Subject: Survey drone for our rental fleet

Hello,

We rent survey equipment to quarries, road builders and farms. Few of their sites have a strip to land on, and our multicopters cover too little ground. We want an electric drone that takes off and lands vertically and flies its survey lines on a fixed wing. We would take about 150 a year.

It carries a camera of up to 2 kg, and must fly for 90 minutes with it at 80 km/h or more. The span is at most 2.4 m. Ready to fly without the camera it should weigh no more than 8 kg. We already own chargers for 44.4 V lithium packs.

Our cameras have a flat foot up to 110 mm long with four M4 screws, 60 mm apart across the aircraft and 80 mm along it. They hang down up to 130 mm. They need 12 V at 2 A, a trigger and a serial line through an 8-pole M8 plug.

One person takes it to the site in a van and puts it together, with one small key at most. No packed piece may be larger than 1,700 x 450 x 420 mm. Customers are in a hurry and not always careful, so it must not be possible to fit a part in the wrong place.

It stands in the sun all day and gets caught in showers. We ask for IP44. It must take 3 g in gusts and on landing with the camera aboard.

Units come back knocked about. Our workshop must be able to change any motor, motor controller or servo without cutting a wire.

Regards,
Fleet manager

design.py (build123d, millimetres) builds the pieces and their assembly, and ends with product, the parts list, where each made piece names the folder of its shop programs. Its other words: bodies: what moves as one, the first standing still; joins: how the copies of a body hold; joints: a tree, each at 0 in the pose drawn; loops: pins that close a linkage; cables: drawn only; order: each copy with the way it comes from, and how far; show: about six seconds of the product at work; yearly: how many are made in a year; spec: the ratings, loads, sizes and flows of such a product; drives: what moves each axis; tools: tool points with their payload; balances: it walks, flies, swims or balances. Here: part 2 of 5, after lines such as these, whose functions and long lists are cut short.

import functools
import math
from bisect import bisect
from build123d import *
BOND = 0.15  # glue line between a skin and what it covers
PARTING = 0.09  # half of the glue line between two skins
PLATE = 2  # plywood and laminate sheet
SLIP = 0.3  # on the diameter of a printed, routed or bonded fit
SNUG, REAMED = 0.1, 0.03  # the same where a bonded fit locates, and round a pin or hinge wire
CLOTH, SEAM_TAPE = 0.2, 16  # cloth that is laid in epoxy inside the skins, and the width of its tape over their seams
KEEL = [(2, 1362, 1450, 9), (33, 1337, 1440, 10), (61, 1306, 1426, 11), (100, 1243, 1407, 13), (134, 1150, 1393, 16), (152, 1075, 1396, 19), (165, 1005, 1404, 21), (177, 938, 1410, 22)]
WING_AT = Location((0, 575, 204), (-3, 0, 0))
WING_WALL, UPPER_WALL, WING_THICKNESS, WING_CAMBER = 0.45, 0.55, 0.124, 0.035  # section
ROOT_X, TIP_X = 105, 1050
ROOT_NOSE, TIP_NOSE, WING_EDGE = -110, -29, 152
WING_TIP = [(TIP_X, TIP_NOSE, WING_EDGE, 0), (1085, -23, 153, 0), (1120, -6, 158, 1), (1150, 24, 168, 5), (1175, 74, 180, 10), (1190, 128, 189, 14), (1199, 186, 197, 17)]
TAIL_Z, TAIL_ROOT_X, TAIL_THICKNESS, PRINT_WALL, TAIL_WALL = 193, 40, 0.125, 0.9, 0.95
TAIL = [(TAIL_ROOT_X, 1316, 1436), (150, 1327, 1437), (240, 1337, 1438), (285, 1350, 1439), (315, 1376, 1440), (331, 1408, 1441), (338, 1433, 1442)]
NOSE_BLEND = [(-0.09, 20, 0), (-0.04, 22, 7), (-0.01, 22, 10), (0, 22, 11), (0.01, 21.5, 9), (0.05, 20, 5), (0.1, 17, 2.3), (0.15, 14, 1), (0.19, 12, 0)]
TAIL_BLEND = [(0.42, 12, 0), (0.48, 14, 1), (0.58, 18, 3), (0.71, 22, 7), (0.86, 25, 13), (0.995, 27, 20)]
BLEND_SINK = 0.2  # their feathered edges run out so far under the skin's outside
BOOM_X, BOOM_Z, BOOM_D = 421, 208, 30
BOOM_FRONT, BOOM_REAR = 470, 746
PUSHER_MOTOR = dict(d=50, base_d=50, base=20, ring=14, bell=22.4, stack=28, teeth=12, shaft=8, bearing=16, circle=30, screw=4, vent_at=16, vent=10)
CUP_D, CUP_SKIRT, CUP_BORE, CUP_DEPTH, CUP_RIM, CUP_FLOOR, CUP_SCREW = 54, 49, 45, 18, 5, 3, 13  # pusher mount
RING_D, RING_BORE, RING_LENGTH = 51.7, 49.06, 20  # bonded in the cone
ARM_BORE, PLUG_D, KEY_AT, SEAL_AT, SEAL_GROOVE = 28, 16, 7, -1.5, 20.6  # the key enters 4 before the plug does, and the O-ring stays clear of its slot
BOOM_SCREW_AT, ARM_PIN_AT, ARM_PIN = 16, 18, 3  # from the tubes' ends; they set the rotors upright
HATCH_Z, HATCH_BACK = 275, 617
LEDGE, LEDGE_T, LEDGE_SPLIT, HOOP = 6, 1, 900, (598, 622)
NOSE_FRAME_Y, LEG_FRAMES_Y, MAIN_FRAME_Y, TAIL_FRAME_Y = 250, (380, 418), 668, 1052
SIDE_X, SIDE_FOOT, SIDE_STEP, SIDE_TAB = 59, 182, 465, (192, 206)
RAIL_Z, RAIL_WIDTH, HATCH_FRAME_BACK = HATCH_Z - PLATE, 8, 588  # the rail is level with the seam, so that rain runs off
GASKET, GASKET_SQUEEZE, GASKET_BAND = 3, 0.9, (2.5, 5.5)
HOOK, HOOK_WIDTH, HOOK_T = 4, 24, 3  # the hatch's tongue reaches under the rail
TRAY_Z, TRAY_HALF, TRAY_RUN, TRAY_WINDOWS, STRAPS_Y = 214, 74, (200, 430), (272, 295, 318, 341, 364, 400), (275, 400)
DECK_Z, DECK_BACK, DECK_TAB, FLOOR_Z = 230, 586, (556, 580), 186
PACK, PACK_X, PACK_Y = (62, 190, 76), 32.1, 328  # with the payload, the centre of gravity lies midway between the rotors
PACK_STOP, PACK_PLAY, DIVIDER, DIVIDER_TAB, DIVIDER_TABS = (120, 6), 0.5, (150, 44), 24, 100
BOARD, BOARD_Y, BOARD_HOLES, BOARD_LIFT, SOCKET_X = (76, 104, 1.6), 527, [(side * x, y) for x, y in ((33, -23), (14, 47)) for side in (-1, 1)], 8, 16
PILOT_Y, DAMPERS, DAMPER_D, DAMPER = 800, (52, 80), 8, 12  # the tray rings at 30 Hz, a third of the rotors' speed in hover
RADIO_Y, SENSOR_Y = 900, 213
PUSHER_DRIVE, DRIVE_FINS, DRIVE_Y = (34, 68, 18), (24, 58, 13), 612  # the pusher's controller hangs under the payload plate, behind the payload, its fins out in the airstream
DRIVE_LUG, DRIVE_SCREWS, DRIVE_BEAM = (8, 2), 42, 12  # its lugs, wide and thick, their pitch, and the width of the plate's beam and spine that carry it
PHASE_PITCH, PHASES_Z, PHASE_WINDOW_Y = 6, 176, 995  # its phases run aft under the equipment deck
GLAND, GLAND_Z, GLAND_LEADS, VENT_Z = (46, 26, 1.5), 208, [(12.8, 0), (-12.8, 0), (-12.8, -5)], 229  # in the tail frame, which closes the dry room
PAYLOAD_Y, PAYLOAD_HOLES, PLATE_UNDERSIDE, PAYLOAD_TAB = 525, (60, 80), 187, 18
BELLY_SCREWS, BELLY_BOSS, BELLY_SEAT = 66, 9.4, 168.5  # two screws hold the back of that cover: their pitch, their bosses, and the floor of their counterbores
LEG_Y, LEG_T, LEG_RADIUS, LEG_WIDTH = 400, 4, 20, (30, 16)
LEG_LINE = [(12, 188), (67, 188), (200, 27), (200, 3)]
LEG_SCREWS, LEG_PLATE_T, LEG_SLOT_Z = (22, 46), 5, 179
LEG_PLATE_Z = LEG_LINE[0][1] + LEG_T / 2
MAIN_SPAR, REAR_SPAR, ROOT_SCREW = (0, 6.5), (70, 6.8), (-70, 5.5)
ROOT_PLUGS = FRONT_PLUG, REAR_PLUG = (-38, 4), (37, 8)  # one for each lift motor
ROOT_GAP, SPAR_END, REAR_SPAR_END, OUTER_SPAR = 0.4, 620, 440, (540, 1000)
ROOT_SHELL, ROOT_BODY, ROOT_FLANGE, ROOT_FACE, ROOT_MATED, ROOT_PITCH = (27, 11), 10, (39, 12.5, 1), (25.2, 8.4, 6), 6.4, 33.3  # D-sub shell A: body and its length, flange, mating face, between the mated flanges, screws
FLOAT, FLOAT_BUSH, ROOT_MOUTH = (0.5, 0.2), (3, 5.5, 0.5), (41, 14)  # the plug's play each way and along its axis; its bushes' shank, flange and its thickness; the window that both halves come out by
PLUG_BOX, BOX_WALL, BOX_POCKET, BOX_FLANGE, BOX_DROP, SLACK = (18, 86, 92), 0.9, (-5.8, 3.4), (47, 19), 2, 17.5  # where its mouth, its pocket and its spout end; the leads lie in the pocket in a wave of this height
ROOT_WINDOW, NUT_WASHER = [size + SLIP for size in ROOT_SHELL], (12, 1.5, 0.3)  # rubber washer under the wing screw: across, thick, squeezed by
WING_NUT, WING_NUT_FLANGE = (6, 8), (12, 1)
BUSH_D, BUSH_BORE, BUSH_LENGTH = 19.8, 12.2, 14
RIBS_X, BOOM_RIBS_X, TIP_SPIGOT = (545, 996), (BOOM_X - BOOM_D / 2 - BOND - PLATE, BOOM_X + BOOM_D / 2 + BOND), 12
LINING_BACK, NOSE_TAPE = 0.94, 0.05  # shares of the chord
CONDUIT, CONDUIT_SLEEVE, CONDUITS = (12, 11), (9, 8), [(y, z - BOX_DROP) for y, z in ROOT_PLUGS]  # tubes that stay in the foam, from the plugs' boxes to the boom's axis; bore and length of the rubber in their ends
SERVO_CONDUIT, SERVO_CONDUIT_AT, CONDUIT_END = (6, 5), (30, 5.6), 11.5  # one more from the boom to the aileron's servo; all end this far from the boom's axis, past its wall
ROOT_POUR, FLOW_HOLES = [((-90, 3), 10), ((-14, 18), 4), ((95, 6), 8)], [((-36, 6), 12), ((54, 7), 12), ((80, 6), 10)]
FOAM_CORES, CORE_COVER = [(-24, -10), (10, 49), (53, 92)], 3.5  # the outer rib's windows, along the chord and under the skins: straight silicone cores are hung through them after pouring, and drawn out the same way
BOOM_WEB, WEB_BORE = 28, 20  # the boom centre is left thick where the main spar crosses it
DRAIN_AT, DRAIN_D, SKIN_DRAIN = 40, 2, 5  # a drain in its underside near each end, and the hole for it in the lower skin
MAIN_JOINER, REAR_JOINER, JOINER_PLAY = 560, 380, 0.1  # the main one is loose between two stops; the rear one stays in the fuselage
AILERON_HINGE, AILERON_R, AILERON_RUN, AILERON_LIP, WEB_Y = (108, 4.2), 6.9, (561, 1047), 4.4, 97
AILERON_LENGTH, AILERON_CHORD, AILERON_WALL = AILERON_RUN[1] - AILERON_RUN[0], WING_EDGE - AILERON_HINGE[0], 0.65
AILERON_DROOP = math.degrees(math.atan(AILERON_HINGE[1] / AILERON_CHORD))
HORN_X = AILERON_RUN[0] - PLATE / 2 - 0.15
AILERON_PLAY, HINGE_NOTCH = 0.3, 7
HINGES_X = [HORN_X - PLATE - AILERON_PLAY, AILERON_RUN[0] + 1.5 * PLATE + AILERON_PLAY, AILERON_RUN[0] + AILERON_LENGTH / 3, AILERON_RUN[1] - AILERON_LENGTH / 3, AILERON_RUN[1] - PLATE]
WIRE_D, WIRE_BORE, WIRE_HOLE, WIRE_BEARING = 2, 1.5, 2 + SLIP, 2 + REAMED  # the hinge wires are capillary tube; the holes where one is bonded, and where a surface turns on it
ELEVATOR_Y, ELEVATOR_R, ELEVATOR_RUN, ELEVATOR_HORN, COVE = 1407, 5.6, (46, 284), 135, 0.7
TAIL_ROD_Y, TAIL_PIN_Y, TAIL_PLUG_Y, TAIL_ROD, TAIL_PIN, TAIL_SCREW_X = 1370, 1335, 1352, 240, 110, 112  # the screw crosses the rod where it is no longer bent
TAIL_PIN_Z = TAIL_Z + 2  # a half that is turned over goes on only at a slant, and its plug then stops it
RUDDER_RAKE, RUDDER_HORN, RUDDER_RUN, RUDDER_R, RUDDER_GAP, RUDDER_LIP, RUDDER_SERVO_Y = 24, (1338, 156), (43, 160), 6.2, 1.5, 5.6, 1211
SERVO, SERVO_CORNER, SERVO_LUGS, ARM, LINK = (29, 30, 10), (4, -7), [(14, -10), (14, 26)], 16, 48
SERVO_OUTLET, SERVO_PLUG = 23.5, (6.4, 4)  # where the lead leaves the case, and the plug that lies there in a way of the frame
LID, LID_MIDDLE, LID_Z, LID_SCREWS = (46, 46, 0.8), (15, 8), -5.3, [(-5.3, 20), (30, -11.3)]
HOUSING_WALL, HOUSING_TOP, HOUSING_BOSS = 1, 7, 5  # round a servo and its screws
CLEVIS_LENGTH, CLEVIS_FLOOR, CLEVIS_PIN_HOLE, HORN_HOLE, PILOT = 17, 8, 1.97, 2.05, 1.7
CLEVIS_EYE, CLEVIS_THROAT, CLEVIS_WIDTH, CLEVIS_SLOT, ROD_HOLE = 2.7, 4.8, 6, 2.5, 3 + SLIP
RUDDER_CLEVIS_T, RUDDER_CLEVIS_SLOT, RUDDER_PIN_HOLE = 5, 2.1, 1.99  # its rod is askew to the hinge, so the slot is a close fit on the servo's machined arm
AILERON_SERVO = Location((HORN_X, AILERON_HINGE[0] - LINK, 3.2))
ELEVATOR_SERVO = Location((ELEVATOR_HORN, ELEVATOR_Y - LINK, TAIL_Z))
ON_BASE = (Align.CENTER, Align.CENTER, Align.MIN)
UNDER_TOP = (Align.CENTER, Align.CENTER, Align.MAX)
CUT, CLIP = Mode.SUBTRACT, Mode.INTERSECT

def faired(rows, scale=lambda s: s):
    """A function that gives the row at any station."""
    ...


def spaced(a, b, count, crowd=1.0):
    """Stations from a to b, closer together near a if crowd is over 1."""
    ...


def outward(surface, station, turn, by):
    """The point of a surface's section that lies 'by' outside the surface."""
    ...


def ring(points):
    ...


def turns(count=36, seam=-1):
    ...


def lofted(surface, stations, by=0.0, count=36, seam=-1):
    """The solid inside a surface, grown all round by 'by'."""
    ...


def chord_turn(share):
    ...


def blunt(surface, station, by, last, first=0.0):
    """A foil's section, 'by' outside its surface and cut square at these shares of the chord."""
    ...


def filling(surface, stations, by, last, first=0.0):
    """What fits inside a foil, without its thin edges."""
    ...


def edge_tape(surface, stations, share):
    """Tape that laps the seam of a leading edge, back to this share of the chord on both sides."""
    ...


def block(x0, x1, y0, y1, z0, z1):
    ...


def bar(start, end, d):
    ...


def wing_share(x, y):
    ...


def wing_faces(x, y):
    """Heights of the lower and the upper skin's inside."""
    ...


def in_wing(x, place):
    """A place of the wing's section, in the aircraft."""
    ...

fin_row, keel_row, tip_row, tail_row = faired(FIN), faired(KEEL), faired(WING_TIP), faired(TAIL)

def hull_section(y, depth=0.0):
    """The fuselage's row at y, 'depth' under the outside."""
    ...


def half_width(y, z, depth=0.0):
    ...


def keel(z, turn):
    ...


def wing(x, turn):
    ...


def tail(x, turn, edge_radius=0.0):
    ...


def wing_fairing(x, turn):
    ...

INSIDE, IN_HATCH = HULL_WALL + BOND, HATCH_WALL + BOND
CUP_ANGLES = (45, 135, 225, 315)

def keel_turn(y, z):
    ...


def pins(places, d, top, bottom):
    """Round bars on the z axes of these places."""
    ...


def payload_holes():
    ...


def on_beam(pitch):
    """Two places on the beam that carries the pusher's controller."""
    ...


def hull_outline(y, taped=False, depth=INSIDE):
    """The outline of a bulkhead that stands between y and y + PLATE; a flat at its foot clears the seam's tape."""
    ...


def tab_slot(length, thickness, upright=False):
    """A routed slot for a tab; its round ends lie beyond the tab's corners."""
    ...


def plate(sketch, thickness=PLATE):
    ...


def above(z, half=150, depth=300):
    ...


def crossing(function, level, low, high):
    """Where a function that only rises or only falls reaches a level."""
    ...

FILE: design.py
def make_tail_frame():
    """It closes hull and keel behind the avionics."""
    outline, foot = hull_outline(TAIL_FRAME_Y), crossing(lambda z: keel_row(z)[0], TAIL_FRAME_Y, KEEL[-4][0], KEEL[-1][0])
    flank = [(keel(z, keel_turn(TAIL_FRAME_Y, z)).X - BOND, z + BOND) for z in spaced(foot, KEEL[-1][0], 8, 2)[1:]]
    with BuildSketch() as sketch:
        with BuildLine():
            Spline(*[(-x, z) for x, z in flank[::-1]], (0, foot + BOND), *flank)
            Line(flank[-1], (-flank[-1][0], flank[-1][1]))
        make_face()
        add(outline)
        with Locations((0, GLAND_Z)):
            RectangleRounded(GLAND[0] - 10, GLAND[1] - 10, 4, mode=CUT)
        with Locations((0, VENT_Z)):
            Circle(3, mode=CUT)
    return plate(sketch.sketch)


def make_cable_gland():
    """A rubber sheet whose holes are a tenth under the size of the phases and the servo leads."""
    with BuildPart() as part:
        with BuildSketch():
            RectangleRounded(GLAND[0], GLAND[1], 6)
            with GridLocations(PHASE_PITCH, 0, 3, 1):
                Circle(2, mode=CUT)
            with Locations(GLAND_LEADS):
                SlotOverall(3.5, 1.1, mode=CUT)
        extrude(amount=GLAND[2])
    return part.part


def make_side_plate():
    """The payload plate's tabs lie in its three slots."""
    front, back, low, slot, beam_slot = LEG_FRAMES_Y[1] + PLATE, MAIN_FRAME_Y, TRAY_Z - 3, tab_slot(PAYLOAD_TAB, PLATE), tab_slot(DRIVE_BEAM, PLATE)
    holes = [(in_wing(0, place), d) for place, d in HULL_HOLES]
    with BuildSketch() as sketch:
        Polygon((front, SIDE_FOOT), (back, SIDE_FOOT), (back, DECK_Z), (SIDE_STEP, DECK_Z), (SIDE_STEP, low), (front, low), align=None)
        with Locations(((front + back) / 2, sum(SIDE_TAB) / 2)):
            Rectangle(back - front + 2 * PLATE, SIDE_TAB[1] - SIDE_TAB[0])
        with Locations((sum(DECK_TAB) / 2, DECK_Z)):
            Rectangle(DECK_TAB[1] - DECK_TAB[0], 2 * PLATE)
        for centre, d in holes:
            with Locations((centre.Y, centre.Z)):
                Circle(d / 2, mode=CUT)
        with Locations([(y, PLATE_UNDERSIDE + PLATE / 2) for _, y in payload_holes()[::2]]):
            add(slot, mode=CUT)
        with Locations((DRIVE_Y, PLATE_UNDERSIDE + PLATE / 2)):
            add(beam_slot, mode=CUT)
        with Locations((in_wing(0, REAR_PLUG).Y, 209)):
            RectangleRounded(38, 28, 5, mode=CUT)
        with Locations((in_wing(0, FRONT_PLUG).Y, 210)):
            RectangleRounded(36, 28, 5, mode=CUT)
        with Locations((444, 196)):
            RectangleRounded(32, 16, 5, mode=CUT)
        with Locations((481, 208)):
            RectangleRounded(22, 26, 5, mode=CUT)
    return plate(sketch.sketch)


def level_nose(z, depth):
    return crossing(lambda y: hull_section(y, depth)[2], z, 60, 250)


def level_outline(z, back, depth, inset=0.0):
    """The skin's inside at the height z, from the nose to the station 'back', drawn in all round by 'inset'."""
    nose, port = level_nose(z, depth), []
    for y in spaced(nose, back - inset, 20, 2)[1:]:
        x = half_width(y, z, depth)
        port.append(Vector(x, y) - Vector(0.01, x - half_width(y + 0.01, z, depth)).normalized() * inset)
    with BuildSketch() as sketch:
        with BuildLine():
            edge = Spline(*[(-p.X, p.Y) for p in port[::-1]], (0, nose + inset), *port)
            Line(edge @ 1, edge @ 0)
        make_face()
    return sketch.sketch


HATCH_FRAME_Z = HATCH_Z + GASKET - GASKET_SQUEEZE
HATCH_FRAME_TOP = HATCH_FRAME_Z + PLATE
HOOK_Y = level_nose(HATCH_FRAME_TOP, IN_HATCH) + RAIL_WIDTH + 6  # the straight front of the rail's opening


def hatch_outline(inset):
    return level_outline(HATCH_FRAME_TOP, HATCH_FRAME_BACK, IN_HATCH, inset)


def make_hatch_rail():
    outline, window = level_outline(HATCH_Z, HOOP[1], INSIDE), hatch_outline(RAIL_WIDTH) & above(HOOK_Y, depth=500)
    with BuildSketch() as sketch:
        add(outline)
        add(window, mode=CUT)
    return plate(sketch.sketch)


def make_hatch_gasket():
    """One turn of soft tape, stuck under the hatch's frame: 25 N at the back shuts it."""
    outline, window = (hatch_outline(inset) for inset in GASKET_BAND)
    with BuildPart() as part:
        with BuildSketch():
            add(outline)
            add(window, mode=CUT)
        extrude(amount=GASKET, dir=(0, 0, 1))
    return part.part


def make_hatch_frame():
    outline, window = hatch_outline(0), hatch_outline(RAIL_WIDTH) & above(HOOK_Y + 18, depth=500)
    with BuildSketch() as sketch:
        add(outline)
        add(window, mode=CUT)
    return plate(sketch.sketch)


def make_hatch_wall():
    """It closes the hatch above the back of its frame."""
    outline = hull_outline(HATCH_FRAME_BACK - PLATE - 1, depth=IN_HATCH)
    with BuildSketch() as sketch:
        add(outline)
        add(above(HATCH_FRAME_TOP), mode=CLIP)
    return plate(sketch.sketch)


def make_hatch_tongue():
    """About the front of the rail's opening, on the rail's underside. Its ramp of 50 degrees holds the nose down while the thumb screws are in,
    and pushes the hatch back and off when that is lifted by its rear edge."""
    top, slope = HATCH_FRAME_Z - RAIL_Z, math.tan(math.radians(50))
    with BuildPart() as part:
        with BuildSketch(Plane.YZ):
            Polygon((-HOOK, -HOOK * slope), (-HOOK, -HOOK * slope - 1), (HOOK_T, -HOOK * slope - 1), (17, top - 2), (17, top), (top / slope, top), align=None)
        extrude(amount=HOOK_WIDTH / 2, both=True)
    return part.part


def both_sides(points):
    """A face between a port outline and its mirror image."""
    with BuildSketch() as sketch:
        with BuildLine():
            port, starboard = Spline(*points), Spline(*[(-x, y) for x, y in points])
            Line(port @ 0, starboard @ 0)
            Line(port @ 1, starboard @ 1)
        make_face()
    return sketch.sketch


def make_battery_tray():
    """The last row of its windows lies over the legs' screws."""
    (front, back), slot = TRAY_RUN, tab_slot(DIVIDER_TAB, PLATE, True)
    with BuildSketch() as sketch:
        Polygon((-20, front), (20, front), (TRAY_HALF, front + 26), (TRAY_HALF, back), (-TRAY_HALF, back), (-TRAY_HALF, front + 26), align=None)
        with Locations([(x * (PACK_X + PACK[0] / 2 + 0.6), y) for x in (1, -1) for y in STRAPS_Y]):
            SlotOverall(25, 3, rotation=90, mode=CUT)
        with Locations([(x * PACK_X, y) for x in (1, -1) for y in TRAY_WINDOWS]):
            SlotOverall(44, 15, mode=CUT)
        with Locations([(0, PACK_Y + end * DIVIDER_TABS / 2) for end in (-1, 1)]):
            add(slot, mode=CUT)
    return plate(sketch.sketch)


def make_pack_stop():
    """A cleat on the tray at each end of the packs."""
    with BuildSketch() as sketch:
        RectangleRounded(*PACK_STOP, 2)
    return plate(sketch.sketch)


def make_pack_divider():
    """It stands in the tray, and the straps draw both packs against it."""
    with BuildSketch() as sketch:
        RectangleRounded(*DIVIDER, 4, align=(Align.CENTER, Align.MIN))
        with GridLocations(DIVIDER_TABS, 0, 2, 1):
            Rectangle(DIVIDER_TAB, 2 * PLATE)
        with Locations((0, DIVIDER[1] / 2 + 2)):
            with GridLocations(48, 0, 3, 1):
                RectangleRounded(40, DIVIDER[1] - 18, 6, mode=CUT)
    return plate(sketch.sketch)


def make_power_deck():
    """Beside the board it is cut away, so that finger and thumb reach each wing screw from above."""
    slot, arms = tab_slot(DECK_TAB[1] - DECK_TAB[0], PLATE, True), ((SIDE_STEP, SIDE_STEP + 7), (DECK_TAB[0] - 4, DECK_BACK))
    with BuildSketch() as sketch:
        with Locations((0, (SIDE_STEP + DECK_BACK) / 2)):
            Rectangle(BOARD[0], DECK_BACK - SIDE_STEP)
        for front, back in arms:
            with Locations((0, (front + back) / 2)):
                RectangleRounded(2 * SIDE_X + 14, back - front, 3)
        with Locations([(x * (SIDE_X + PLATE / 2), sum(DECK_TAB) / 2) for x in (1, -1)]):
            add(slot, mode=CUT)
        with Locations((0, PAYLOAD_Y - 4)):
            RectangleRounded(52, 88, 8, mode=CUT)
        with Locations([(x, BOARD_Y + y) for x, y in BOARD_HOLES]):
            Circle(1.7, mode=CUT)
    return plate(sketch.sketch)


def dampers():
    return [(x * DAMPERS[0] / 2, PILOT_Y + y * DAMPERS[1] / 2) for y in (-1, 1) for x in (1, -1)]


def make_equipment_deck():
    front, back = MAIN_FRAME_Y + PLATE, TAIL_FRAME_Y
    outline = both_sides([(half_width(y, FLOOR_Z, INSIDE), y) for y in spaced(front, back, 14)])
    with BuildSketch() as sketch:
        add(outline)
        with Locations((0, front)):
            Rectangle(40, 2 * PLATE)
        with Locations((0, 714)):
            RectangleRounded(88, 64, 10, mode=CUT)
        with Locations((0, PILOT_Y)):
            RectangleRounded(76, 60, 10, mode=CUT)
        with Locations((0, RADIO_Y)):
            RectangleRounded(18, 40, 8, mode=CUT)
        with Locations((0, PHASE_WINDOW_Y)):
            RectangleRounded(56, 80, 10, mode=CUT)
        with Locations((0, 857), (0, 939)):
            SlotOverall(60, 14, mode=CUT)
        with Locations((-27, RADIO_Y), (27, RADIO_Y)):
            SlotOverall(52, 14, rotation=90, mode=CUT)
        with Locations(dampers()):
            Circle(1.7, mode=CUT)
    return plate(sketch.sketch)


def make_autopilot_tray():
    with BuildSketch() as sketch:
        RectangleRounded(DAMPERS[0] + 12, DAMPERS[1] + 16, 6)
        RectangleRounded(24, 56, 8, mode=CUT)
        with GridLocations(*DAMPERS, 2, 2):
            Circle(1.7, mode=CUT)
    return plate(sketch.sketch)


def make_payload_plate():
    """Two beams for the payload and one for the pusher's controller, whose ends are tabs in the side plates, on a spine."""
    front, back = PAYLOAD_Y - PAYLOAD_HOLES[1] / 2, DRIVE_Y + DRIVE_FINS[1] / 2
    with BuildPart() as part:
        with BuildSketch():
            with Locations((0, PAYLOAD_Y)):
                with GridLocations(0, PAYLOAD_HOLES[1], 1, 2):
                    Rectangle(2 * (SIDE_X + PLATE), PAYLOAD_TAB)
            with Locations((0, DRIVE_Y)):
                Rectangle(2 * (SIDE_X + PLATE), DRIVE_BEAM)
            with Locations((0, (front + back) / 2)):
                Rectangle(DRIVE_BEAM, back - front)
            with Locations(payload_holes()):
                Circle(5.4 / 2, mode=CUT)  # self-clinching nuts M4
            with Locations(on_beam(DRIVE_SCREWS) + on_beam(BELLY_SCREWS)):
                Circle(4.2 / 2, mode=CUT)  # self-clinching nuts M3
        extrude(amount=PLATE)
    return part.part


def make_leg_plate():
    width = LEG_FRAMES_Y[1] - LEG_FRAMES_Y[0] - PLATE
    with BuildPart() as part:
        with BuildSketch():
            RectangleRounded(126, width, 3)
            with GridLocations(60, 0, 2, 1):
                Rectangle(30, width + 2 * PLATE)
        extrude(amount=LEG_PLATE_T)
        with Locations([(side * x, 0) for x in LEG_SCREWS for side in (1, -1)]):
            Hole(4.5 / 2)
    return part.part


def leg_taper():
    """Heights between which a leg narrows."""
    return LEG_LINE[1][1] - 12, LEG_LINE[2][1] + 10


def make_leg():
    (high, low), (wide, narrow) = leg_taper(), LEG_WIDTH
    with BuildPart() as part:
        with BuildSketch(Plane.XZ):
            with BuildLine():
                FilletPolyline(*LEG_LINE, radius=LEG_RADIUS + LEG_T / 2)
                offset(amount=LEG_T / 2, kind=Kind.ARC)
            make_face()
        extrude(amount=wide / 2, both=True)
        add(block(LEG_LINE[0][0], 300, -50, 50, LEG_LINE[-1][1], 300), mode=CLIP)
        with BuildSketch(Plane.YZ):
            Polygon((narrow / 2, 0), (narrow / 2, low), (wide / 2, high), (wide / 2, 200), (-wide / 2, 200), (-wide / 2, high), (-narrow / 2, low), (-narrow / 2, 0), align=None)
        extrude(amount=300, mode=CLIP)
        with Locations([(x, 0, LEG_PLATE_Z) for x in LEG_SCREWS]):
            Hole(4 / 2, 2 * LEG_T)  # M4
    return part.part


def tube(d, bore, length):
    with BuildPart() as part:
        with BuildSketch():
            Circle(d / 2)
            if bore:
                Circle(bore / 2, mode=CUT)
        extrude(amount=length)
    return part.part


DOUBLER_X, GUIDE_D, GUIDE_BORE = ROOT_X + ROOT_GAP - GASKET + GASKET_SQUEEZE - PLATE, 8, 5
SPAR_HOLES = [(MAIN_SPAR, 22 + SNUG), (REAR_SPAR, 14 + SNUG)]  # the tubes of fuselage and wings are bonded on one pair of jig mandrels, which sets their pitch
HULL_HOLES = [SPAR_HOLES[0], (REAR_SPAR, 12), (ROOT_SCREW, GUIDE_D + SLIP)]


def root_screws():
    return [(y + end * ROOT_PITCH / 2, z) for y, z in ROOT_PLUGS for end in (-1, 1)]


def root_section(by, holes, window):
    section = [outward(wing_fairing, DOUBLER_X + PLATE, t - 0.3 * math.sin(2 * t), by) for t in turns(40)]
    with BuildSketch() as sketch:
        add(Face(ring([Vector(p.Y, p.Z) for p in section])))
        for place, d in holes:
            with Locations(place):
                Circle(d / 2, mode=CUT)
        with Locations(*ROOT_PLUGS):
            RectangleRounded(*window, 2.3, mode=CUT)
    return sketch.sketch


def make_root_doubler():
    """It closes the root fairing, and hands the wing's twist from both joiners to it."""
    return plate(root_section(-BOND, HULL_HOLES + [(place, 2.4) for place in root_screws()], ROOT_WINDOW))


def make_socket_frame():
    """Bonded behind the doubler, it takes the screws of a root socket."""
    with BuildPart() as part:
        with BuildSketch():
            RectangleRounded(ROOT_MOUTH[0], ROOT_MOUTH[1] + 1, 4)
            RectangleRounded(*ROOT_WINDOW, 2.3, mode=CUT)
        extrude(amount=1.2)
        with GridLocations(ROOT_PITCH, 0, 2, 1):
            Cylinder(HOUSING_BOSS / 2, 7.5, align=ON_BASE)
            Hole(PILOT / 2)
    return part.part


def make_root_gasket():
    """It keeps the rain from the root plugs."""
    section = root_section(-2 * BOND, [(MAIN_SPAR, 22), (REAR_SPAR, 12 - JOINER_PLAY), (ROOT_SCREW, GUIDE_D)], ROOT_MOUTH)
    with BuildPart() as part:
        extrude(section, amount=GASKET, dir=(0, 0, 1))
    return part.part


def make_stud_guide():
    """The wing's rib is drawn against its end, which sets the gasket's squeeze."""
    return tube(GUIDE_D, GUIDE_BORE, ROOT_X + ROOT_GAP - SIDE_X)


def turned(*profile):
    with BuildPart() as part:
        with BuildSketch(Plane.XZ):
            Polygon(*[(d / 2, z) for d, z in profile], align=None)
        revolve(axis=Axis.Z)
    return part.part


# Profiles as (diameter, z), from the skirt's end; holes as radius, first angle and diameter, for the screws and for leads and cooling air
CUP_OUTSIDE = [(CUP_SKIRT - 1.6, -CUP_DEPTH), (CUP_SKIRT, 0.8 - CUP_DEPTH), (CUP_SKIRT, BOND), (CUP_D, BOND), (CUP_D, CUP_RIM - 0.6), (CUP_D - 1.2, CUP_RIM)]
CUP_INSIDE = [(CUP_BORE, -CUP_DEPTH), (CUP_BORE, CUP_RIM - CUP_FLOOR), (14, CUP_RIM - CUP_FLOOR), (14, CUP_RIM)]
CUP_HOLES = [(PUSHER_MOTOR["circle"] / 2, 45, 4.5), (PUSHER_MOTOR["vent_at"], 0, PUSHER_MOTOR["vent"] + 2)]
RING_OUTSIDE, RING_INSIDE = [(RING_D, BOND), (RING_D, BOND - RING_LENGTH)], [(RING_BORE + 0.6, BOND), (RING_BORE, BOND - 0.3), (RING_BORE, BOND - RING_LENGTH)]


def make_pusher_mount():
    """A cup in the tail cone; z points aft from the cone's end."""
    blank = turned(*CUP_OUTSIDE, *CUP_INSIDE[::-1])
    with BuildPart() as part:
        add(blank)
        for radius, start, d in CUP_HOLES:
            with PolarLocations(radius, 4, start):
                Hole(d / 2)
        add([bar((CUP_BORE / 2 - 1, 0, -CUP_SCREW), (CUP_D, 0, -CUP_SCREW), 3).rotate(Axis.Z, a) for a in CUP_ANGLES], mode=CUT)  # M3
    return part.part


def make_cone_ring():
    """It laps both shells and seats the cup, whose screws bear on it through holes in the skin."""
    blank = turned(*RING_OUTSIDE, *RING_INSIDE[::-1])
    with BuildPart() as part:
        add(blank)
        add([bar((RING_BORE / 2 - 1, 0, -CUP_SCREW), (CUP_D, 0, -CUP_SCREW), 3.2).rotate(Axis.Z, a) for a in CUP_ANGLES], mode=CUT)
    return part.part


# ---------------------------------------------------------------- Wings

WING_START, SKIN_EDGE = ROOT_X + ROOT_GAP, WING_EDGE + UPPER_WALL + 0.05
UPPER_NOTCH, LOWER_NOTCH = BOOM_D / 2 + 0.5, (BOOM_D + 3.4, 8)  # for the boom: how far the upper skin keeps from its axis, and the width and depth in the lower one


def boom_axis(x, front, back, below=0.0):
    """Two points of a boom's axis, or under it, in the wing's coordinates."""
    return [(WING_AT.inverse() * Pos(x, y, BOOM_Z - below)).position for y in (front, back)]


@functools.cache
def wing_body(side, by):
    return lofted(wing, spaced(ROOT_X - 5, TIP_X, 4), by, 48, -side)


def boom_notch(shares, mouth):
    """Where the boom breaks through the upper skin, in plan: the chord is searched over these shares, from the notch's tip to its mouth."""
    reach, points = UPPER_NOTCH, []
    for share in shares:
        skin = wing(BOOM_X + BOOM_D / 2, chord_turn(share))
        height = max((WING_AT * Pos(skin)).position.Z - BOOM_Z, 0)
        if height < reach - 0.25:
            points.append((math.sqrt(reach**2 - height**2), skin.Y))
    points = points[:: max(len(points) // 9, 1)]
    (w, y), way = points[0], math.copysign(1, mouth - points[0][1])
    with BuildSketch() as notch:
        with Locations((BOOM_X, 0)):
            add(Face(Wire([
                Edge.make_three_point_arc((-w, y), (0, y - way * w * 0.9), (w, y)),
                *[e for side in (1, -1) for e in (
                    Edge.make_spline([Vector(side * a, b) for a, b in points]),
                    Edge.make_line((side * points[-1][0], points[-1][1]), (side * reach, mouth)))],
                Edge.make_line((reach, mouth), (-reach, mouth))])))
    return notch.sketch


def skin_cuts(side):
    """What the router takes from the upper (1) or lower (-1) skin, in plan."""
    nose = wing(BOOM_X, math.pi).Y
    notches = [boom_notch(spaced(0.3, 0, 61), nose - 20), boom_notch(spaced(0.3, 1, 141), WING_EDGE + 20)] if side > 0 else []
    with BuildSketch() as cuts:
        with Locations((HINGES_X[0] - 1.5, AILERON_HINGE[0] - AILERON_LIP)):
            RectangleRounded(TIP_X - HINGES_X[0] + 20, 70, 2, align=Align.MIN)
        if side > 0:
            add(notches)
        else:
            with Locations((BOOM_X, nose + LOWER_NOTCH[1])):
                RectangleRounded(LOWER_NOTCH[0], 40, 2, align=(Align.CENTER, Align.MAX))
            with Locations([(p.X, p.Y) for p in boom_axis(BOOM_X, BOOM_FRONT + DRAIN_AT, BOOM_REAR - DRAIN_AT, BOOM_D / 2)]):
                Circle(SKIN_DRAIN / 2)
            with Locations((HORN_X + LID_MIDDLE[0], AILERON_SERVO.position.Y + LID_MIDDLE[1])):
                RectangleRounded(LID[0] + 0.8, LID[1] + 0.8, 3.4)
    return cuts.sketch


def belly_fairing(by):
    """The lower skin wraps the boom."""
    return bar(*boom_axis(BOOM_X, BOOM_FRONT + 10, BOOM_REAR), BOOM_D + 2 * (BOND + by))


@functools.cache
def wing_skin(side):
    outside, inside, cuts = wing_body(side, UPPER_WALL if side > 0 else WING_WALL), wing_body(side, 0), skin_cuts(side)
    half = block(WING_START, TIP_X - BOND, -150, SKIN_EDGE, *sorted((side * PARTING, side * 50)))
    with BuildPart() as part:
        add(outside)
        add(half, mode=CLIP)
        if side < 0:
            add(belly_fairing(WING_WALL) & half)
        add(inside, mode=CUT)
        if side < 0:
            add(belly_fairing(0), mode=CUT)
        extrude(cuts, amount=50, both=True, mode=CUT)
    return part.part


def make_port_upper_skin():
    return wing_skin(1)


def make_port_lower_skin():
    return wing_skin(-1)


def make_starboard_upper_skin():
    return mirror(wing_skin(1), Plane.YZ)


def make_starboard_lower_skin():
    return mirror(wing_skin(-1), Plane.YZ)


def swell(beside, half, height):
    """How far a blend stands outside the skin's inside, 'beside' the boom's axis."""
    return UPPER_WALL - BLEND_SINK + height * max(1 - (beside / half) ** 2, 0) ** 2


def blend(sections, *solids, stop=None):
    """What lies outside the boom and these solids."""
    boom = bar(*boom_axis(BOOM_X, BOOM_FRONT, BOOM_REAR), BOOM_D)
    with BuildPart() as part:
        add(Solid.make_loft(sections))
        for solid in solids:
            add(solid, mode=CUT)
        if stop:
            add(stop)
        add(boom, mode=CUT)
    return part.part


def closed(points, *corners):
    """A smooth line through the points, and straight ones back over the corners."""
    line, ends = Edge.make_spline(points, parameters=list(range(len(points)))), [points[-1], *corners, points[0]]
    return Wire([line, *[Edge.make_line(a, b) for a, b in zip(ends, ends[1:])]])


@functools.cache
def nose_blend():
    """It shuts the notches of both skins where the boom leaves the leading edge."""
    rows = [(math.pi - math.copysign(math.pi - chord_turn(abs(share)), share), *row) for share, *row in NOSE_BLEND[::-1]]
    row, reach, around = faired(rows), max(half for _, half, _ in NOSE_BLEND) + 1, spaced(rows[0][0], rows[-1][0], 21)
    wrap = belly_fairing(UPPER_WALL) & block(0, TIP_X, wing(BOOM_X, math.pi).Y + LOWER_NOTCH[1], 0, -30, 0)
    return blend([closed([outward(wing, BOOM_X + x, t, swell(x, *row(t))) for t in around]) for x in spaced(-reach, reach, 17)], wing_body(1, UPPER_WALL), wrap)


@functools.cache
def tail_blend():
    """It shuts the upper skin's notch where the boom rises out of the wing, and stops its end at the trailing edge."""
    row, nose = faired(TAIL_BLEND), wing(BOOM_X, math.pi).Y

    def section(share):
        y, half = nose + share * (WING_EDGE - nose), row(share)[0]
        top = [Vector(BOOM_X + x, y, wing_faces(BOOM_X + x, y)[1] + swell(x, *row(share))) for x in spaced(-half, half, 13)]
        return closed(top, *[Vector(p.X, y, PARTING) for p in (top[-1], top[0])])

    mouth = block(BOOM_X - UPPER_NOTCH, BOOM_X + UPPER_NOTCH, WING_EDGE - 12, WING_EDGE + 10, -10, 30)
    stop = filling(wing, [BOOM_X + side * (UPPER_NOTCH - 0.1) for side in (-1, 1)], -0.05, 0.99, LINING_BACK + 0.003)
    return blend([section(share) for share in spaced(TAIL_BLEND[0][0], TAIL_BLEND[-1][0], 12)], wing_body(1, UPPER_WALL) - mouth, stop=stop)

@functools.cache
def make_port_wing_tip():  # a piece of its own, bonded on
    outside = lofted(wing, spaced(WING_TIP[-1][0], TIP_X + 0.2, 16, 1.5), WING_WALL)
    room = filling(wing, spaced(1178, TIP_X + 2, 12, 1.3), WING_WALL - PRINT_WALL, 0.93)
    spigot = Solid.extrude(Face(blunt(wing, TIP_X, -BOND, wing_share(TIP_X, WEB_Y - 2))).moved(Pos(1, 0, 0)), (-TIP_SPIGOT - 1, 0, 0))
    bore = Solid.extrude(Face(blunt(wing, TIP_X, -BOND - 1.1, wing_share(TIP_X, WEB_Y - 3.5))).moved(Pos(3, 0, 0)), (-TIP_SPIGOT - 4, 0, 0))
    with BuildPart() as part:
        add([outside, spigot])
        add(room, mode=CUT)
        add(bore, mode=CUT)
    return part.part


def make_starboard_wing_tip():
    return mirror(make_port_wing_tip(), Plane.YZ)


LINED, LINING_END = BOND + CLOTH + 0.1, BOOM_RIBS_X[0] + PLATE  # what lies within the lining lies so far under the skin
LEAD_HOLES, SERVO_HOLE = [(place, CONDUIT[0] + SLIP) for place in CONDUITS], (SERVO_CONDUIT_AT, SERVO_CONDUIT[0] + SLIP)
BOX_X = WING_START + PLATE
BOX_SEAT = DOUBLER_X + PLATE + 2 * ROOT_FLANGE[2] + ROOT_MATED - BOX_X  # where the plug's flange lies in its box
CONDUIT_RUN, SERVO_CONDUIT_RUN = (BOX_X + PLUG_BOX[1] + BOX_WALL, BOOM_X - CONDUIT_END), (BOOM_X + CONDUIT_END, RIBS_X[0] + PLATE)


def rib(x, back, holes, depth=BOND, front=0.0, windows=()):
    """It lies 'depth' under the skin, between these shares of the chord."""
    outline = Face(Plane.YZ.offset(x + PLATE).to_local_coords(blunt(wing, x + PLATE, -depth, back, front)))
    with BuildSketch() as sketch:
        add(outline)
        for place, d in holes:
            with Locations(place):
                Circle(d / 2, mode=CUT)
        for place in windows:
            with Locations(place):
                RectangleRounded(*ROOT_MOUTH, 2.3, mode=CUT)
    return plate(sketch.sketch)


def make_root_rib():
    """It hands the boom's twist from the lining to both spars, through the narrow rails over and under the rear plug."""
    return rib(WING_START, LINING_BACK - 0.002, SPAR_HOLES + ROOT_POUR + [(ROOT_SCREW, 6 + SNUG)], LINED, windows=ROOT_PLUGS)


def make_inner_boom_rib():
    return rib(BOOM_RIBS_X[0], LINING_BACK - 0.002, SPAR_HOLES + LEAD_HOLES, LINED)


def make_outer_boom_rib():
    return rib(BOOM_RIBS_X[1], LINING_BACK, SPAR_HOLES + [SERVO_HOLE])


def make_aileron_rib():
    """The tape runs on past its nose, and the foam through its holes too."""
    return rib(RIBS_X[0], LINING_BACK, [SPAR_HOLES[0], SERVO_HOLE, *FLOW_HOLES], front=NOSE_TAPE + 0.02)


def core_sections():
    """The cores that leave the foam hollow where the wing is little loaded."""
    with BuildSketch() as sketch:
        for run in FOAM_CORES:
            below, over = zip(*[((y, low + CORE_COVER), (y, high - CORE_COVER)) for y in run for low, high in [wing_faces(RIBS_X[1] + PLATE, y)]])
            Polygon(*below, *over[::-1], align=None)
        fillet(sketch.vertices(), 2)
    return sketch.sketch


def make_outer_rib():
    """The air leaves round the cores."""
    blank, cores = rib(RIBS_X[1], wing_share(RIBS_X[1] + PLATE, WEB_Y), [(MAIN_SPAR, 12 + SLIP)]), core_sections()
    with BuildPart() as part:
        add(blank)
        extrude(offset(cores, SLIP, mode=Mode.PRIVATE), amount=PLATE, mode=CUT)
    return part.part


@functools.cache
def wing_lining():
    """A sleeve of carbon braid from the root rib to the boom: it laps both seams and carries the boom's twist.
    It is cured on a mandrel, which is drawn out at its wide end, and is then bonded in as a stiff tube."""
    outside = filling(wing, [WING_START, LINING_END], -BOND, LINING_BACK)
    inside = filling(wing, [WING_START - 1, LINING_END + 1], -BOND - CLOTH, LINING_BACK - 0.001)
    with BuildPart() as part:
        add(outside)
        add(inside, mode=CUT)
    return part.part


def wing_tape():
    return edge_tape(wing, [BOOM_RIBS_X[1] + PLATE, RIBS_X[1]], NOSE_TAPE)


def along_span(place, d, start, end):
    return bar((start, *place), (end, *place), d)


def box_step(start, end, low, high, grow):
    """A length of a plug's box, 'grow' outside its room."""
    with BuildPart() as part:
        with BuildSketch(Plane.XY.offset(start)):
            with Locations((0, (low + high) / 2)):
                RectangleRounded(ROOT_MOUTH[0] + 2 * grow, high - low + 2 * grow, 2.3 + grow)
        extrude(amount=end - start)
    return part.part


def box_outside(more=0.0):
    """On the root rib's outer face, with z outboard and y up."""
    (mouth, pocket, spout), half, wall = PLUG_BOX, ROOT_MOUTH[1] / 2, BOX_WALL + more
    steps = [box_step(0, mouth + wall, -half, half, wall), box_step(mouth, pocket + wall, *BOX_POCKET, wall)]
    with BuildPart() as part:
        with BuildSketch():
            RectangleRounded(BOX_FLANGE[0] + 2 * more, BOX_FLANGE[1] + 2 * more, 5)
        extrude(amount=wall)
        add([*steps, bar((0, -BOX_DROP, pocket), (0, -BOX_DROP, spout + more), LEAD_HOLES[0][1] + 2 * wall)])
    return part.part


def make_plug_box():
    """It keeps the foam from a root plug, which floats on its two bosses, and holds the 44 of slack by which that is drawn out for repair."""
    (mouth, pocket, spout), half, outside = PLUG_BOX, ROOT_MOUTH[1] / 2, box_outside()
    rooms, beside = [box_step(0, mouth, -half, half, 0), box_step(mouth - 1, pocket, *BOX_POCKET, 0)], ROOT_SHELL[0] / 2 + FLOAT[0] + 0.2
    with BuildPart() as part:
        add(outside)
        for room in rooms:
            add(room, mode=CUT)
        add([block(*sorted((side * beside, side * ROOT_MOUTH[0] / 2)), -HOUSING_BOSS / 2, HOUSING_BOSS / 2, BOX_SEAT, BOX_SEAT + 7) for side in (1, -1)])
        with Locations((0, 0, BOX_SEAT)):
            with GridLocations(ROOT_PITCH, 0, 2, 1):
                Cylinder(PILOT / 2, 7, align=ON_BASE, mode=CUT)
        with Locations((0, -BOX_DROP, pocket + BOX_WALL)):
            Cylinder(LEAD_HOLES[0][1] / 2, spout - pocket, align=ON_BASE, mode=CUT)
        add(bar((0, -BOX_DROP, pocket), (0, -BOX_DROP, spout), CONDUIT[1]) & block(-10, 10, *BOX_POCKET, pocket, spout), mode=CUT)
    return part.part


def boxed(side, place):
    """Where a plug's box lies in the wing."""
    return Plane((side * BOX_X, *place), x_dir=(0, side, 0), z_dir=(side, 0, 0)).location


@functools.cache
def inner_foam():
    """It is poured round the boxes and conduits while the closed wing stands in its jig, and keeps the skins from wrinkling."""
    box, nut = box_outside(0.05), [along_span(ROOT_SCREW, d + SNUG, ROOT_X, BOX_X + length) for d, length in (WING_NUT_FLANGE, WING_NUT)]
    with BuildPart() as part:
        add(filling(wing, (BOX_X, BOOM_RIBS_X[0]), -LINED, LINING_BACK - 0.002))
        add([along_span(place, d, WING_START, BOX_X) for place, d in ROOT_POUR])
        add([along_span(place, d, ROOT_X, BOOM_X) for place, d in SPAR_HOLES] + [along_span(place, CONDUIT[0] + SNUG, CONDUIT_RUN[0], BOOM_X) for place in CONDUITS], mode=CUT)
        for solid in nut + [box.moved(boxed(1, place)) for place in ROOT_PLUGS]:
            add(solid, mode=CUT)
    return part.part


@functools.cache
def outer_foam():
    ends, cores = (BOOM_RIBS_X[1] + PLATE, RIBS_X[1]), Plane.YZ.offset(SPAR_END + 2) * core_sections()
    housing, aileron_rib = frame_outside(BOND), block(RIBS_X[0], RIBS_X[0] + PLATE, wing(RIBS_X[0], chord_turn(NOSE_TAPE + 0.018)).Y, 200, -20, 40)
    with BuildPart() as part:
        add(filling(wing, ends, -BOND, LINING_BACK, NOSE_TAPE + 0.005))
        add(filling(wing, ends, -LINED, NOSE_TAPE + 0.015))
        add(aileron_rib, mode=CUT)
        add([along_span(place, d, RIBS_X[0], RIBS_X[0] + PLATE) for place, d in FLOW_HOLES])
        extrude(cores, amount=TIP_X - SPAR_END, mode=CUT)
        add(block(RIBS_X[0], TIP_X, WEB_Y, 200, -20, 40), mode=CUT)
        add(along_span(MAIN_SPAR, SPAR_HOLES[0][1], BOOM_X, SPAR_END), mode=CUT)
        add([along_span(MAIN_SPAR, 12 + SNUG, BOOM_X, TIP_X), along_span(*SPAR_HOLES[1], BOOM_X, REAR_SPAR_END + 1)], mode=CUT)
        add(along_span(SERVO_CONDUIT_AT, SERVO_CONDUIT[0] + SNUG, BOOM_X, RIBS_X[0] + 1), mode=CUT)
        add(housing, mode=CUT)
    return part.part


def make_spar_bush():
    with BuildPart() as part:
        Cylinder(BUSH_D / 2, BUSH_LENGTH, align=ON_BASE)
        chamfer(part.edges().filter_by(GeomType.CIRCLE), 0.5)
        Hole(BUSH_BORE / 2)
    return part.part


def make_rear_web():
    """It closes the wing ahead of the aileron and carries the hinges."""
    ends = (RIBS_X[0] + PLATE, TIP_X - 0.5)
    faces = [wing_faces(x, WEB_Y + PLATE) for x in ends]
    slot = tab_slot(4, PLATE, True)
    with BuildSketch() as sketch:
        Polygon((ends[0], faces[0][0] + BOND), (ends[1], faces[1][0] + BOND), (ends[1], faces[1][1] - BOND), (ends[0], faces[0][1] - BOND), align=None)
        with Locations([(x, AILERON_HINGE[1]) for x in HINGES_X]):
            add(slot, mode=CUT)
    return plate(sketch.sketch)


def make_hinge_bracket():
    """About the hinge wire."""
    reach = AILERON_HINGE[0] - WEB_Y
    with BuildSketch() as sketch:
        Polygon((-reach, -2), (PLATE - reach, -2), (PLATE - reach, -4.4), (PLATE + 1.5 - reach, -4.4), (0, -3), (0, 3), (PLATE + 1.5 - reach, 4.4), (PLATE - reach, 4.4), (PLATE - reach, 2), (-reach, 2), align=None)
        Circle(3)
        Circle(HORN_HOLE / 2, mode=CUT)
    return plate(sketch.sketch)


def teardrop(by):
    """The aileron's section about its hinge, 'by' outside the skin's inside."""
    nose, edge = AILERON_R - AILERON_WALL + by, max(0.3 + by, 1 if by < 0 else 0)
    chord = (AILERON_CHORD - 0.3) * (1 - (edge - 0.3 - by) / (AILERON_R - AILERON_WALL - 0.3))
    lean = math.acos((nose - edge) / chord)
    a, b = Vector(nose, 0).rotate(Axis.Z, math.degrees(lean)), Vector(chord, 0) + Vector(edge, 0).rotate(Axis.Z, math.degrees(lean))
    with BuildSketch() as sketch:
        with BuildLine():
            ThreePointArc(a, (-nose, 0), (a.X, -a.Y))
            Line((a.X, -a.Y), (b.X, -b.Y))
            ThreePointArc((b.X, -b.Y), (chord + edge, 0), b)
            Line(b, a)
        make_face()
    return sketch.sketch


def aileron_notches():
    """The two at the ends run out."""
    with BuildSketch() as notches:
        with Locations([(x - sum(AILERON_RUN) / 2, 0.5) for x in HINGES_X[2:4]]):
            RectangleRounded(HINGE_NOTCH, 2 * AILERON_R, 1.6, align=(Align.CENTER, Align.MAX))
        with Locations((AILERON_LENGTH / 2, 0.5), (-AILERON_LENGTH / 2, 0.5)):
            RectangleRounded(2 * HINGE_NOTCH, 2 * AILERON_R, 1.6, align=(Align.CENTER, Align.MAX))
    return notches.sketch


def make_aileron_skin():
    """The same above and below."""
    outside, inside, notches = teardrop(AILERON_WALL), teardrop(0), aileron_notches()
    with BuildPart() as part:
        with BuildSketch(Plane.YZ):
            add(outside)
            add(inside, mode=CUT)
            add(above(PARTING), mode=CLIP)
        extrude(amount=AILERON_LENGTH / 2, both=True)
        extrude(notches, amount=20, both=True, mode=CUT)
    return part.part


def make_aileron_former():
    outline = teardrop(-0.17)
    with BuildSketch() as sketch:
        add(outline)
        Circle(HORN_HOLE / 2, mode=CUT)
    return plate(sketch.sketch)


def horn_outline(root, hole=WIRE_BEARING):
    """A horn about its hinge, pointing down; it leaves the surface 'root' from the hinge."""
    eye = lambda angle: Vector(0, -ARM) + Vector(2.6, 0).rotate(Axis.Z, angle)
    with BuildSketch() as sketch:
        with BuildLine():
            Polyline(eye(-28), (9, 2 - root), (9, 3 - root), (-0.7, 1 - root), eye(170))
            ThreePointArc(eye(170), eye(-90), eye(-28))
        make_face()
        with Locations((0, -ARM)):
            Circle(hole / 2, mode=CUT)
    return sketch.sketch


def make_aileron_horn():
    outline, horn = teardrop(AILERON_WALL), horn_outline(AILERON_R - 0.5, HORN_HOLE)
    with BuildSketch() as sketch:
        add(outline.rotate(Axis.Z, -AILERON_DROOP))
        add(horn)
        Circle(HORN_HOLE / 2, mode=CUT)
    return plate(sketch.sketch)


def make_aileron_wire():
    return tube(WIRE_D, WIRE_BORE, round(HINGES_X[-1] - HINGES_X[0]) + 5)


BOOM_AT, BOOM_LENGTH = Location((BOOM_X, BOOM_FRONT, BOOM_Z), (-90, 0, 0)), BOOM_REAR - BOOM_FRONT


def on_boom(place):
    """Where a spanwise line of the wing crosses the boom centre, in its coordinates: z runs aft from its front end, y down."""
    return (BOOM_AT.inverse() * Pos(in_wing(BOOM_X, place))).position


WEB_RUN = [round(on_boom(MAIN_SPAR).Z) + end * BOOM_WEB / 2 for end in (-1, 1)]
# Cross holes: place, size, and where they start and end, outboard of the axis
BOOM_HOLES = [(on_boom(place), d, *run) for holes, run in ((SPAR_HOLES, (-BOOM_D / 2, BOOM_D / 2)), (LEAD_HOLES, (-BOOM_D / 2, 0)), ([SERVO_HOLE], (BOOM_D / 2, 0))) for place, d in holes]
BOOM_DRAINS = [Plane((0, BOOM_D / 2, z), z_dir=(0, 1, 0)).location for z in (DRAIN_AT, BOOM_LENGTH - DRAIN_AT)]
BOOM_SCREW_HOLE = 2.6


def boom_screws(side):
    """Two screws hold each socket, one outboard and one on top."""
    return [Plane(way * BOOM_D / 2 + Vector(0, 0, z), z_dir=way).location for z in (BOOM_SCREW_AT, BOOM_LENGTH - BOOM_SCREW_AT) for way in (Vector(side, 0, 0), Vector(0, -1, 0))]


@functools.cache
def make_port_boom_centre():
    """A tube that is threaded on both spars."""
    blank = turned((BOOM_D, 0), (BOOM_D, BOOM_LENGTH), (ARM_BORE, BOOM_LENGTH), (ARM_BORE, WEB_RUN[1]), (WEB_BORE, WEB_RUN[1]), (WEB_BORE, WEB_RUN[0]), (ARM_BORE, WEB_RUN[0]), (ARM_BORE, 0))
    with BuildPart() as part:
        add(blank)
        add([bar(at + Vector(1.1 * start, 0), at + Vector(1.1 * end, 0), d) for at, d, start, end in BOOM_HOLES], mode=CUT)
        add(pins(boom_screws(1), BOOM_SCREW_HOLE, 1, -3) + pins(BOOM_DRAINS, DRAIN_D, 1, -3), mode=CUT)
    return part.part


def make_starboard_boom_centre():
    return mirror(make_port_boom_centre(), Plane.YZ)


# ---------------------------------------------------------------- Servo bays and linkages


def servo_bay(covered=True):
    """The room of a servo, its arm, lugs, screws and cover, and a way for its lead and plug."""
    (x, y), (length, width, height) = SERVO_CORNER, SERVO
    with BuildPart() as room:
        add(block(-2.5, x + length + 0.3, y - 0.3, y + width + 0.3, LID_Z - 1, height / 2 + 0.2))
        add(block(SERVO_LUGS[0][0] - 4, SERVO_LUGS[0][0] + 4, y - 6.3, y + width + 6.3, LID_Z - 1, 1))
        add(block(SERVO_OUTLET - 3.5, SERVO_OUTLET + 3.5, y - 16, y, LID_Z - 0.1, 2.5))
        add([bar((a, b, 0), (a, b, 6.1), PILOT) for a, b in SERVO_LUGS])
        if covered:
            add([bar((a, b, LID_Z - 1), (a, b, 2), PILOT) for a, b in LID_SCREWS])
            with BuildSketch(Plane.XY.offset(LID_Z)):
                with Locations(LID_MIDDLE):
                    RectangleRounded(LID[0] + 0.6, LID[1] + 0.6, 3.3)
            extrude(amount=-8)
    return room.part


def servo_housing(more=0.0):
    """The walls round that room, with a flange for the cover and bosses for the screws."""
    (x, y), (length, width, height), wall = SERVO_CORNER, SERVO, HOUSING_WALL + more
    (middle_x, middle_y), half_x, half_y = LID_MIDDLE, LID[0] / 2 + 3 + more, LID[1] / 2 + 4 + more
    with BuildPart() as part:
        add(block(middle_x - half_x, middle_x + half_x, middle_y - half_y, middle_y + half_y, -12, LID_Z + 0.2 + wall))
        add(block(-2.5 - wall, x + length + 0.3 + wall, y - 0.3 - wall, y + width + 0.3 + wall, -12, HOUSING_TOP + more))
        add(block(SERVO_LUGS[0][0] - 4 - wall, SERVO_LUGS[0][0] + 4 + wall, y - 6.3 - wall, y + width + 6.3 + wall, -12, 1 + wall))
        add(block(SERVO_OUTLET - 3.5 - wall, SERVO_OUTLET + 3.5 + wall, middle_y - half_y, y, -12, 2.5 + wall))
        add([bar((a, b, -12), (a, b, top + more), HOUSING_BOSS + 2 * more) for places, top in ((SERVO_LUGS, HOUSING_TOP), (LID_SCREWS, 3)) for a, b in places])
    return part.part


def gallery(grow, start):
    """The way of the aileron servo's lead from its conduit to the bay, 'grow' outside its room."""
    (y, z), outlet, half = SERVO_CONDUIT_AT, HORN_X + SERVO_OUTLET, SERVO_CONDUIT[0] / 2 + grow
    bay, floor = AILERON_SERVO.position.Y + SERVO_CORNER[1] - 11.5, AILERON_SERVO.position.Z + LID_Z - 0.1
    return [block(start, outlet, y - half, y + half, z - half, z + half), block(outlet - 3.5 - grow, outlet + 3.5 + grow, y - half, bay + grow, -12 if grow else floor, z + half)]


def frame_outside(more=0.0):
    return servo_housing(more).moved(AILERON_SERVO).fuse(*gallery(HOUSING_WALL + more, RIBS_X[0] + PLATE + BOND - more))


@functools.cache
def make_port_servo_frame():
    """Bonded to the lower skin and to the rib round the conduit's end, it is shut against the foam."""
    outside, room, bay = frame_outside(), filling(wing, [HORN_X - 20, HORN_X + 50], -BOND, 0.8), servo_bay()
    with BuildPart() as part:
        add(outside)
        add(room, mode=CLIP)
        for way in (bay.moved(AILERON_SERVO), *gallery(0, RIBS_X[0])):
            add(way, mode=CUT)
    return part.part


def make_starboard_servo_frame():
    return mirror(make_port_servo_frame(), Plane.YZ)


def make_servo_cover():
    """Its slot is open ahead, so that it comes off past the linkage."""
    with BuildPart() as part:
        with BuildSketch():
            with Locations(LID_MIDDLE):
                RectangleRounded(LID[0], LID[1], 3)
            with Locations((0, -5)):
                RectangleRounded(3.2, 26, 1, mode=CUT)
            with Locations(LID_SCREWS):
                Circle(1.2, mode=CUT)
        extrude(amount=LID[2])
    return part.part


def clevis_outline(skew, nose, slot=0.0):
    """The pin lies along x, 'nose' from the tips; the rod leaves toward +y, turned by 'skew'."""
    way, beside, half = Vector(0, 1).rotate(Axis.Z, skew), Vector(CLEVIS_EYE, 0).rotate(Axis.Z, skew), CLEVIS_WIDTH / 2
    with BuildSketch() as outline:
        Polygon((half, -nose), (half, CLEVIS_THROAT + 1), way * CLEVIS_LENGTH + beside, way * CLEVIS_LENGTH - beside, way * CLEVIS_FLOOR - beside * 1.1, (-half, 2), (-half, -nose), align=None)
        if slot:
            RectangleRounded(slot, 2 * CLEVIS_THROAT, 0.8, mode=CUT)
    return outline.sketch


def make_clevis():
    outline = clevis_outline(0, 0, CLEVIS_SLOT)
    with BuildPart() as part:
        extrude(outline, amount=CLEVIS_EYE, both=True)
        with GridLocations((CLEVIS_WIDTH + CLEVIS_SLOT) / 2, 0, 2, 1):
            Cylinder(CLEVIS_EYE, (CLEVIS_WIDTH - CLEVIS_SLOT) / 2, rotation=(0, 90, 0))
        add(bar((0, CLEVIS_FLOOR, 0), (0, CLEVIS_LENGTH, 0), ROD_HOLE), mode=CUT)
        Cylinder(CLEVIS_PIN_HOLE / 2, 2 * CLEVIS_WIDTH, rotation=(0, 90, 0), mode=CUT)
    return part.part


def make_rudder_clevis():
    outline, way = clevis_outline(RUDDER_RAKE, CLEVIS_EYE), Vector(0, 1).rotate(Axis.Z, RUDDER_RAKE)
    with BuildPart() as part:
        extrude(outline, amount=RUDDER_CLEVIS_T / 2, both=True)
        Box(RUDDER_CLEVIS_SLOT, 2 * CLEVIS_THROAT, RUDDER_CLEVIS_T, mode=CUT)
        add(bar(way * CLEVIS_FLOOR, way * CLEVIS_LENGTH, ROD_HOLE), mode=CUT)
        Cylinder(RUDDER_PIN_HOLE / 2, 2 * CLEVIS_WIDTH, rotation=(0, 90, 0), mode=CUT)
    return part.part


# ---------------------------------------------------------------- Tail


def flap_prism(radius, start, end, lip=0.0):
    """About a hinge along x: a round nose, and all that lies behind it."""
    with BuildPart() as part:
        with BuildSketch(Plane.YZ.offset(start)):
            Circle(radius)
            with Locations((-lip, 0)):
                Rectangle(150, 40, align=(Align.MIN, Align.CENTER))
        extrude(amount=end - start)
    return part.part


ELEVATOR_AT = Pos(0, ELEVATOR_Y, TAIL_Z)
TAIL_START = TAIL_ROOT_X + ROOT_GAP


@functools.cache
def tail_body(by):
    return lofted(tail, spaced(TAIL[-1][0] - (0 if by else 8), TAIL_ROOT_X - 2, 22, 1.8), by)


TAIL_SCREW = Location((0, TAIL_ROD_Y, TAIL_Z - 6.3), (180, 0, 0))  # from below
TAIL_BORES = [(TAIL_ROD_Y, TAIL_Z, 6 + REAMED, TAIL_ROD / 2 + 3), (TAIL_PIN_Y, TAIL_PIN_Z, 3 + SNUG, TAIL_PIN / 2 + 4)]  # reamed in one jig with the carrier's: y, z, size, end


@functools.cache
def make_port_tailplane():
    """A shell with its root wall, spar, servo bay and hinge knuckles."""
    outside, bay, housing = tail_body(PRINT_WALL), servo_bay(), servo_housing()
    inside = filling(tail, spaced(322, TAIL_ROOT_X, 14, 1.6), PRINT_WALL - TAIL_WALL, 0.85)
    cove = flap_prism(ELEVATOR_R + COVE, ELEVATOR_RUN[0] - 0.6, ELEVATOR_RUN[1] + 0.6, 4.4).moved(ELEVATOR_AT)
    low, high, servo_x = TAIL_Z - 20, TAIL_Z + 20, ELEVATOR_HORN + LID_MIDDLE[0] - LID[0] / 2 - 2
    with BuildPart() as room:
        add(inside)
        add(block(TAIL_START + 2, 320, 1300, 1500, low, high), mode=CLIP)
        add(block(TAIL_START, ELEVATOR_RUN[1] + 10, ELEVATOR_Y - ELEVATOR_R - COVE - 1, 1500, low, high), mode=CUT)
        add(housing.moved(ELEVATOR_SERVO), mode=CUT)
        add(bar((TAIL_START, TAIL_ROD_Y, TAIL_Z), (servo_x, TAIL_ROD_Y, TAIL_Z), 8.4), mode=CUT)
        add(block(TAIL_SCREW_X - 4, servo_x, TAIL_ROD_Y - 4.4, TAIL_ROD_Y + 4.4, low, high), mode=CUT)
        add(block(TAIL_START, ELEVATOR_RUN[1], TAIL_ROD_Y - PRINT_WALL / 2, TAIL_ROD_Y + PRINT_WALL / 2, low, high), mode=CUT)
        add(block(TAIL_START, TAIL_PIN / 2 + 2, TAIL_PIN_Y - 3, TAIL_PIN_Y + 3, low, high), mode=CUT)
        add(block(TAIL_START, TAIL_START + 10, TAIL_PLUG_Y - 6, TAIL_PLUG_Y + 6, low, high), mode=CUT)
    with BuildPart() as part:
        add(outside)
        add(block(TAIL_START, 400, 1300, 1500, low, high), mode=CLIP)
        add(room.part, mode=CUT)
        add([cove, bay.moved(ELEVATOR_SERVO)], mode=CUT)
        for y, z, d, end in (*TAIL_BORES, (ELEVATOR_Y, TAIL_Z, WIRE_HOLE, ELEVATOR_RUN[1] + 8), (TAIL_ROD_Y + 16, TAIL_Z, 6, TAIL_START + 4)):
            add(bar((TAIL_ROOT_X, y, z), (end, y, z), d), mode=CUT)
        add(block(TAIL_ROOT_X, TAIL_START + 11, TAIL_PLUG_Y - 4.1, TAIL_PLUG_Y + 4.1, TAIL_Z - 1.6, TAIL_Z + 1.6), mode=CUT)
        with Locations(Pos(TAIL_SCREW_X, 0, 0) * TAIL_SCREW):
            Cylinder(2.7, 5, align=ON_BASE, mode=CUT)
            Cylinder(1.45, 11.5, align=UNDER_TOP, mode=CUT)
    return part.part


def make_starboard_tailplane():
    return mirror(make_port_tailplane(), Plane.YZ)


@functools.cache
def make_port_elevator():
    outside, inside, horn = tail_body(PRINT_WALL), tail_body(0), horn_outline(4.8)
    shape = flap_prism(ELEVATOR_R, *ELEVATOR_RUN).moved(ELEVATOR_AT)
    room = flap_prism(ELEVATOR_R - PRINT_WALL, ELEVATOR_RUN[0] + 3, ELEVATOR_RUN[1] - 3).moved(ELEVATOR_AT) & inside & block(0, 400, 1380, ELEVATOR_Y + 22, 150, 250)
    with BuildPart() as part:
        add(outside)
        add(shape, mode=CLIP)
        add(room, mode=CUT)
        with BuildSketch(Plane.YZ.offset(ELEVATOR_HORN)):
            with Locations((ELEVATOR_Y, TAIL_Z)):
                add(horn)
        extrude(amount=PLATE / 2, both=True)
        add(bar((0, ELEVATOR_Y, TAIL_Z), (400, ELEVATOR_Y, TAIL_Z), WIRE_BEARING), mode=CUT)
        add([bar((x - 4, ELEVATOR_Y + 6, TAIL_Z), (x + 4, ELEVATOR_Y + 6, TAIL_Z), 5) for x in ELEVATOR_RUN], mode=CUT)  # lets the powder out
    return part.part


def make_starboard_elevator():
    return mirror(make_port_elevator(), Plane.YZ)


def make_elevator_wire():
    return tube(WIRE_D, WIRE_BORE, ELEVATOR_RUN[1] + 7 - TAIL_START - 0.6)
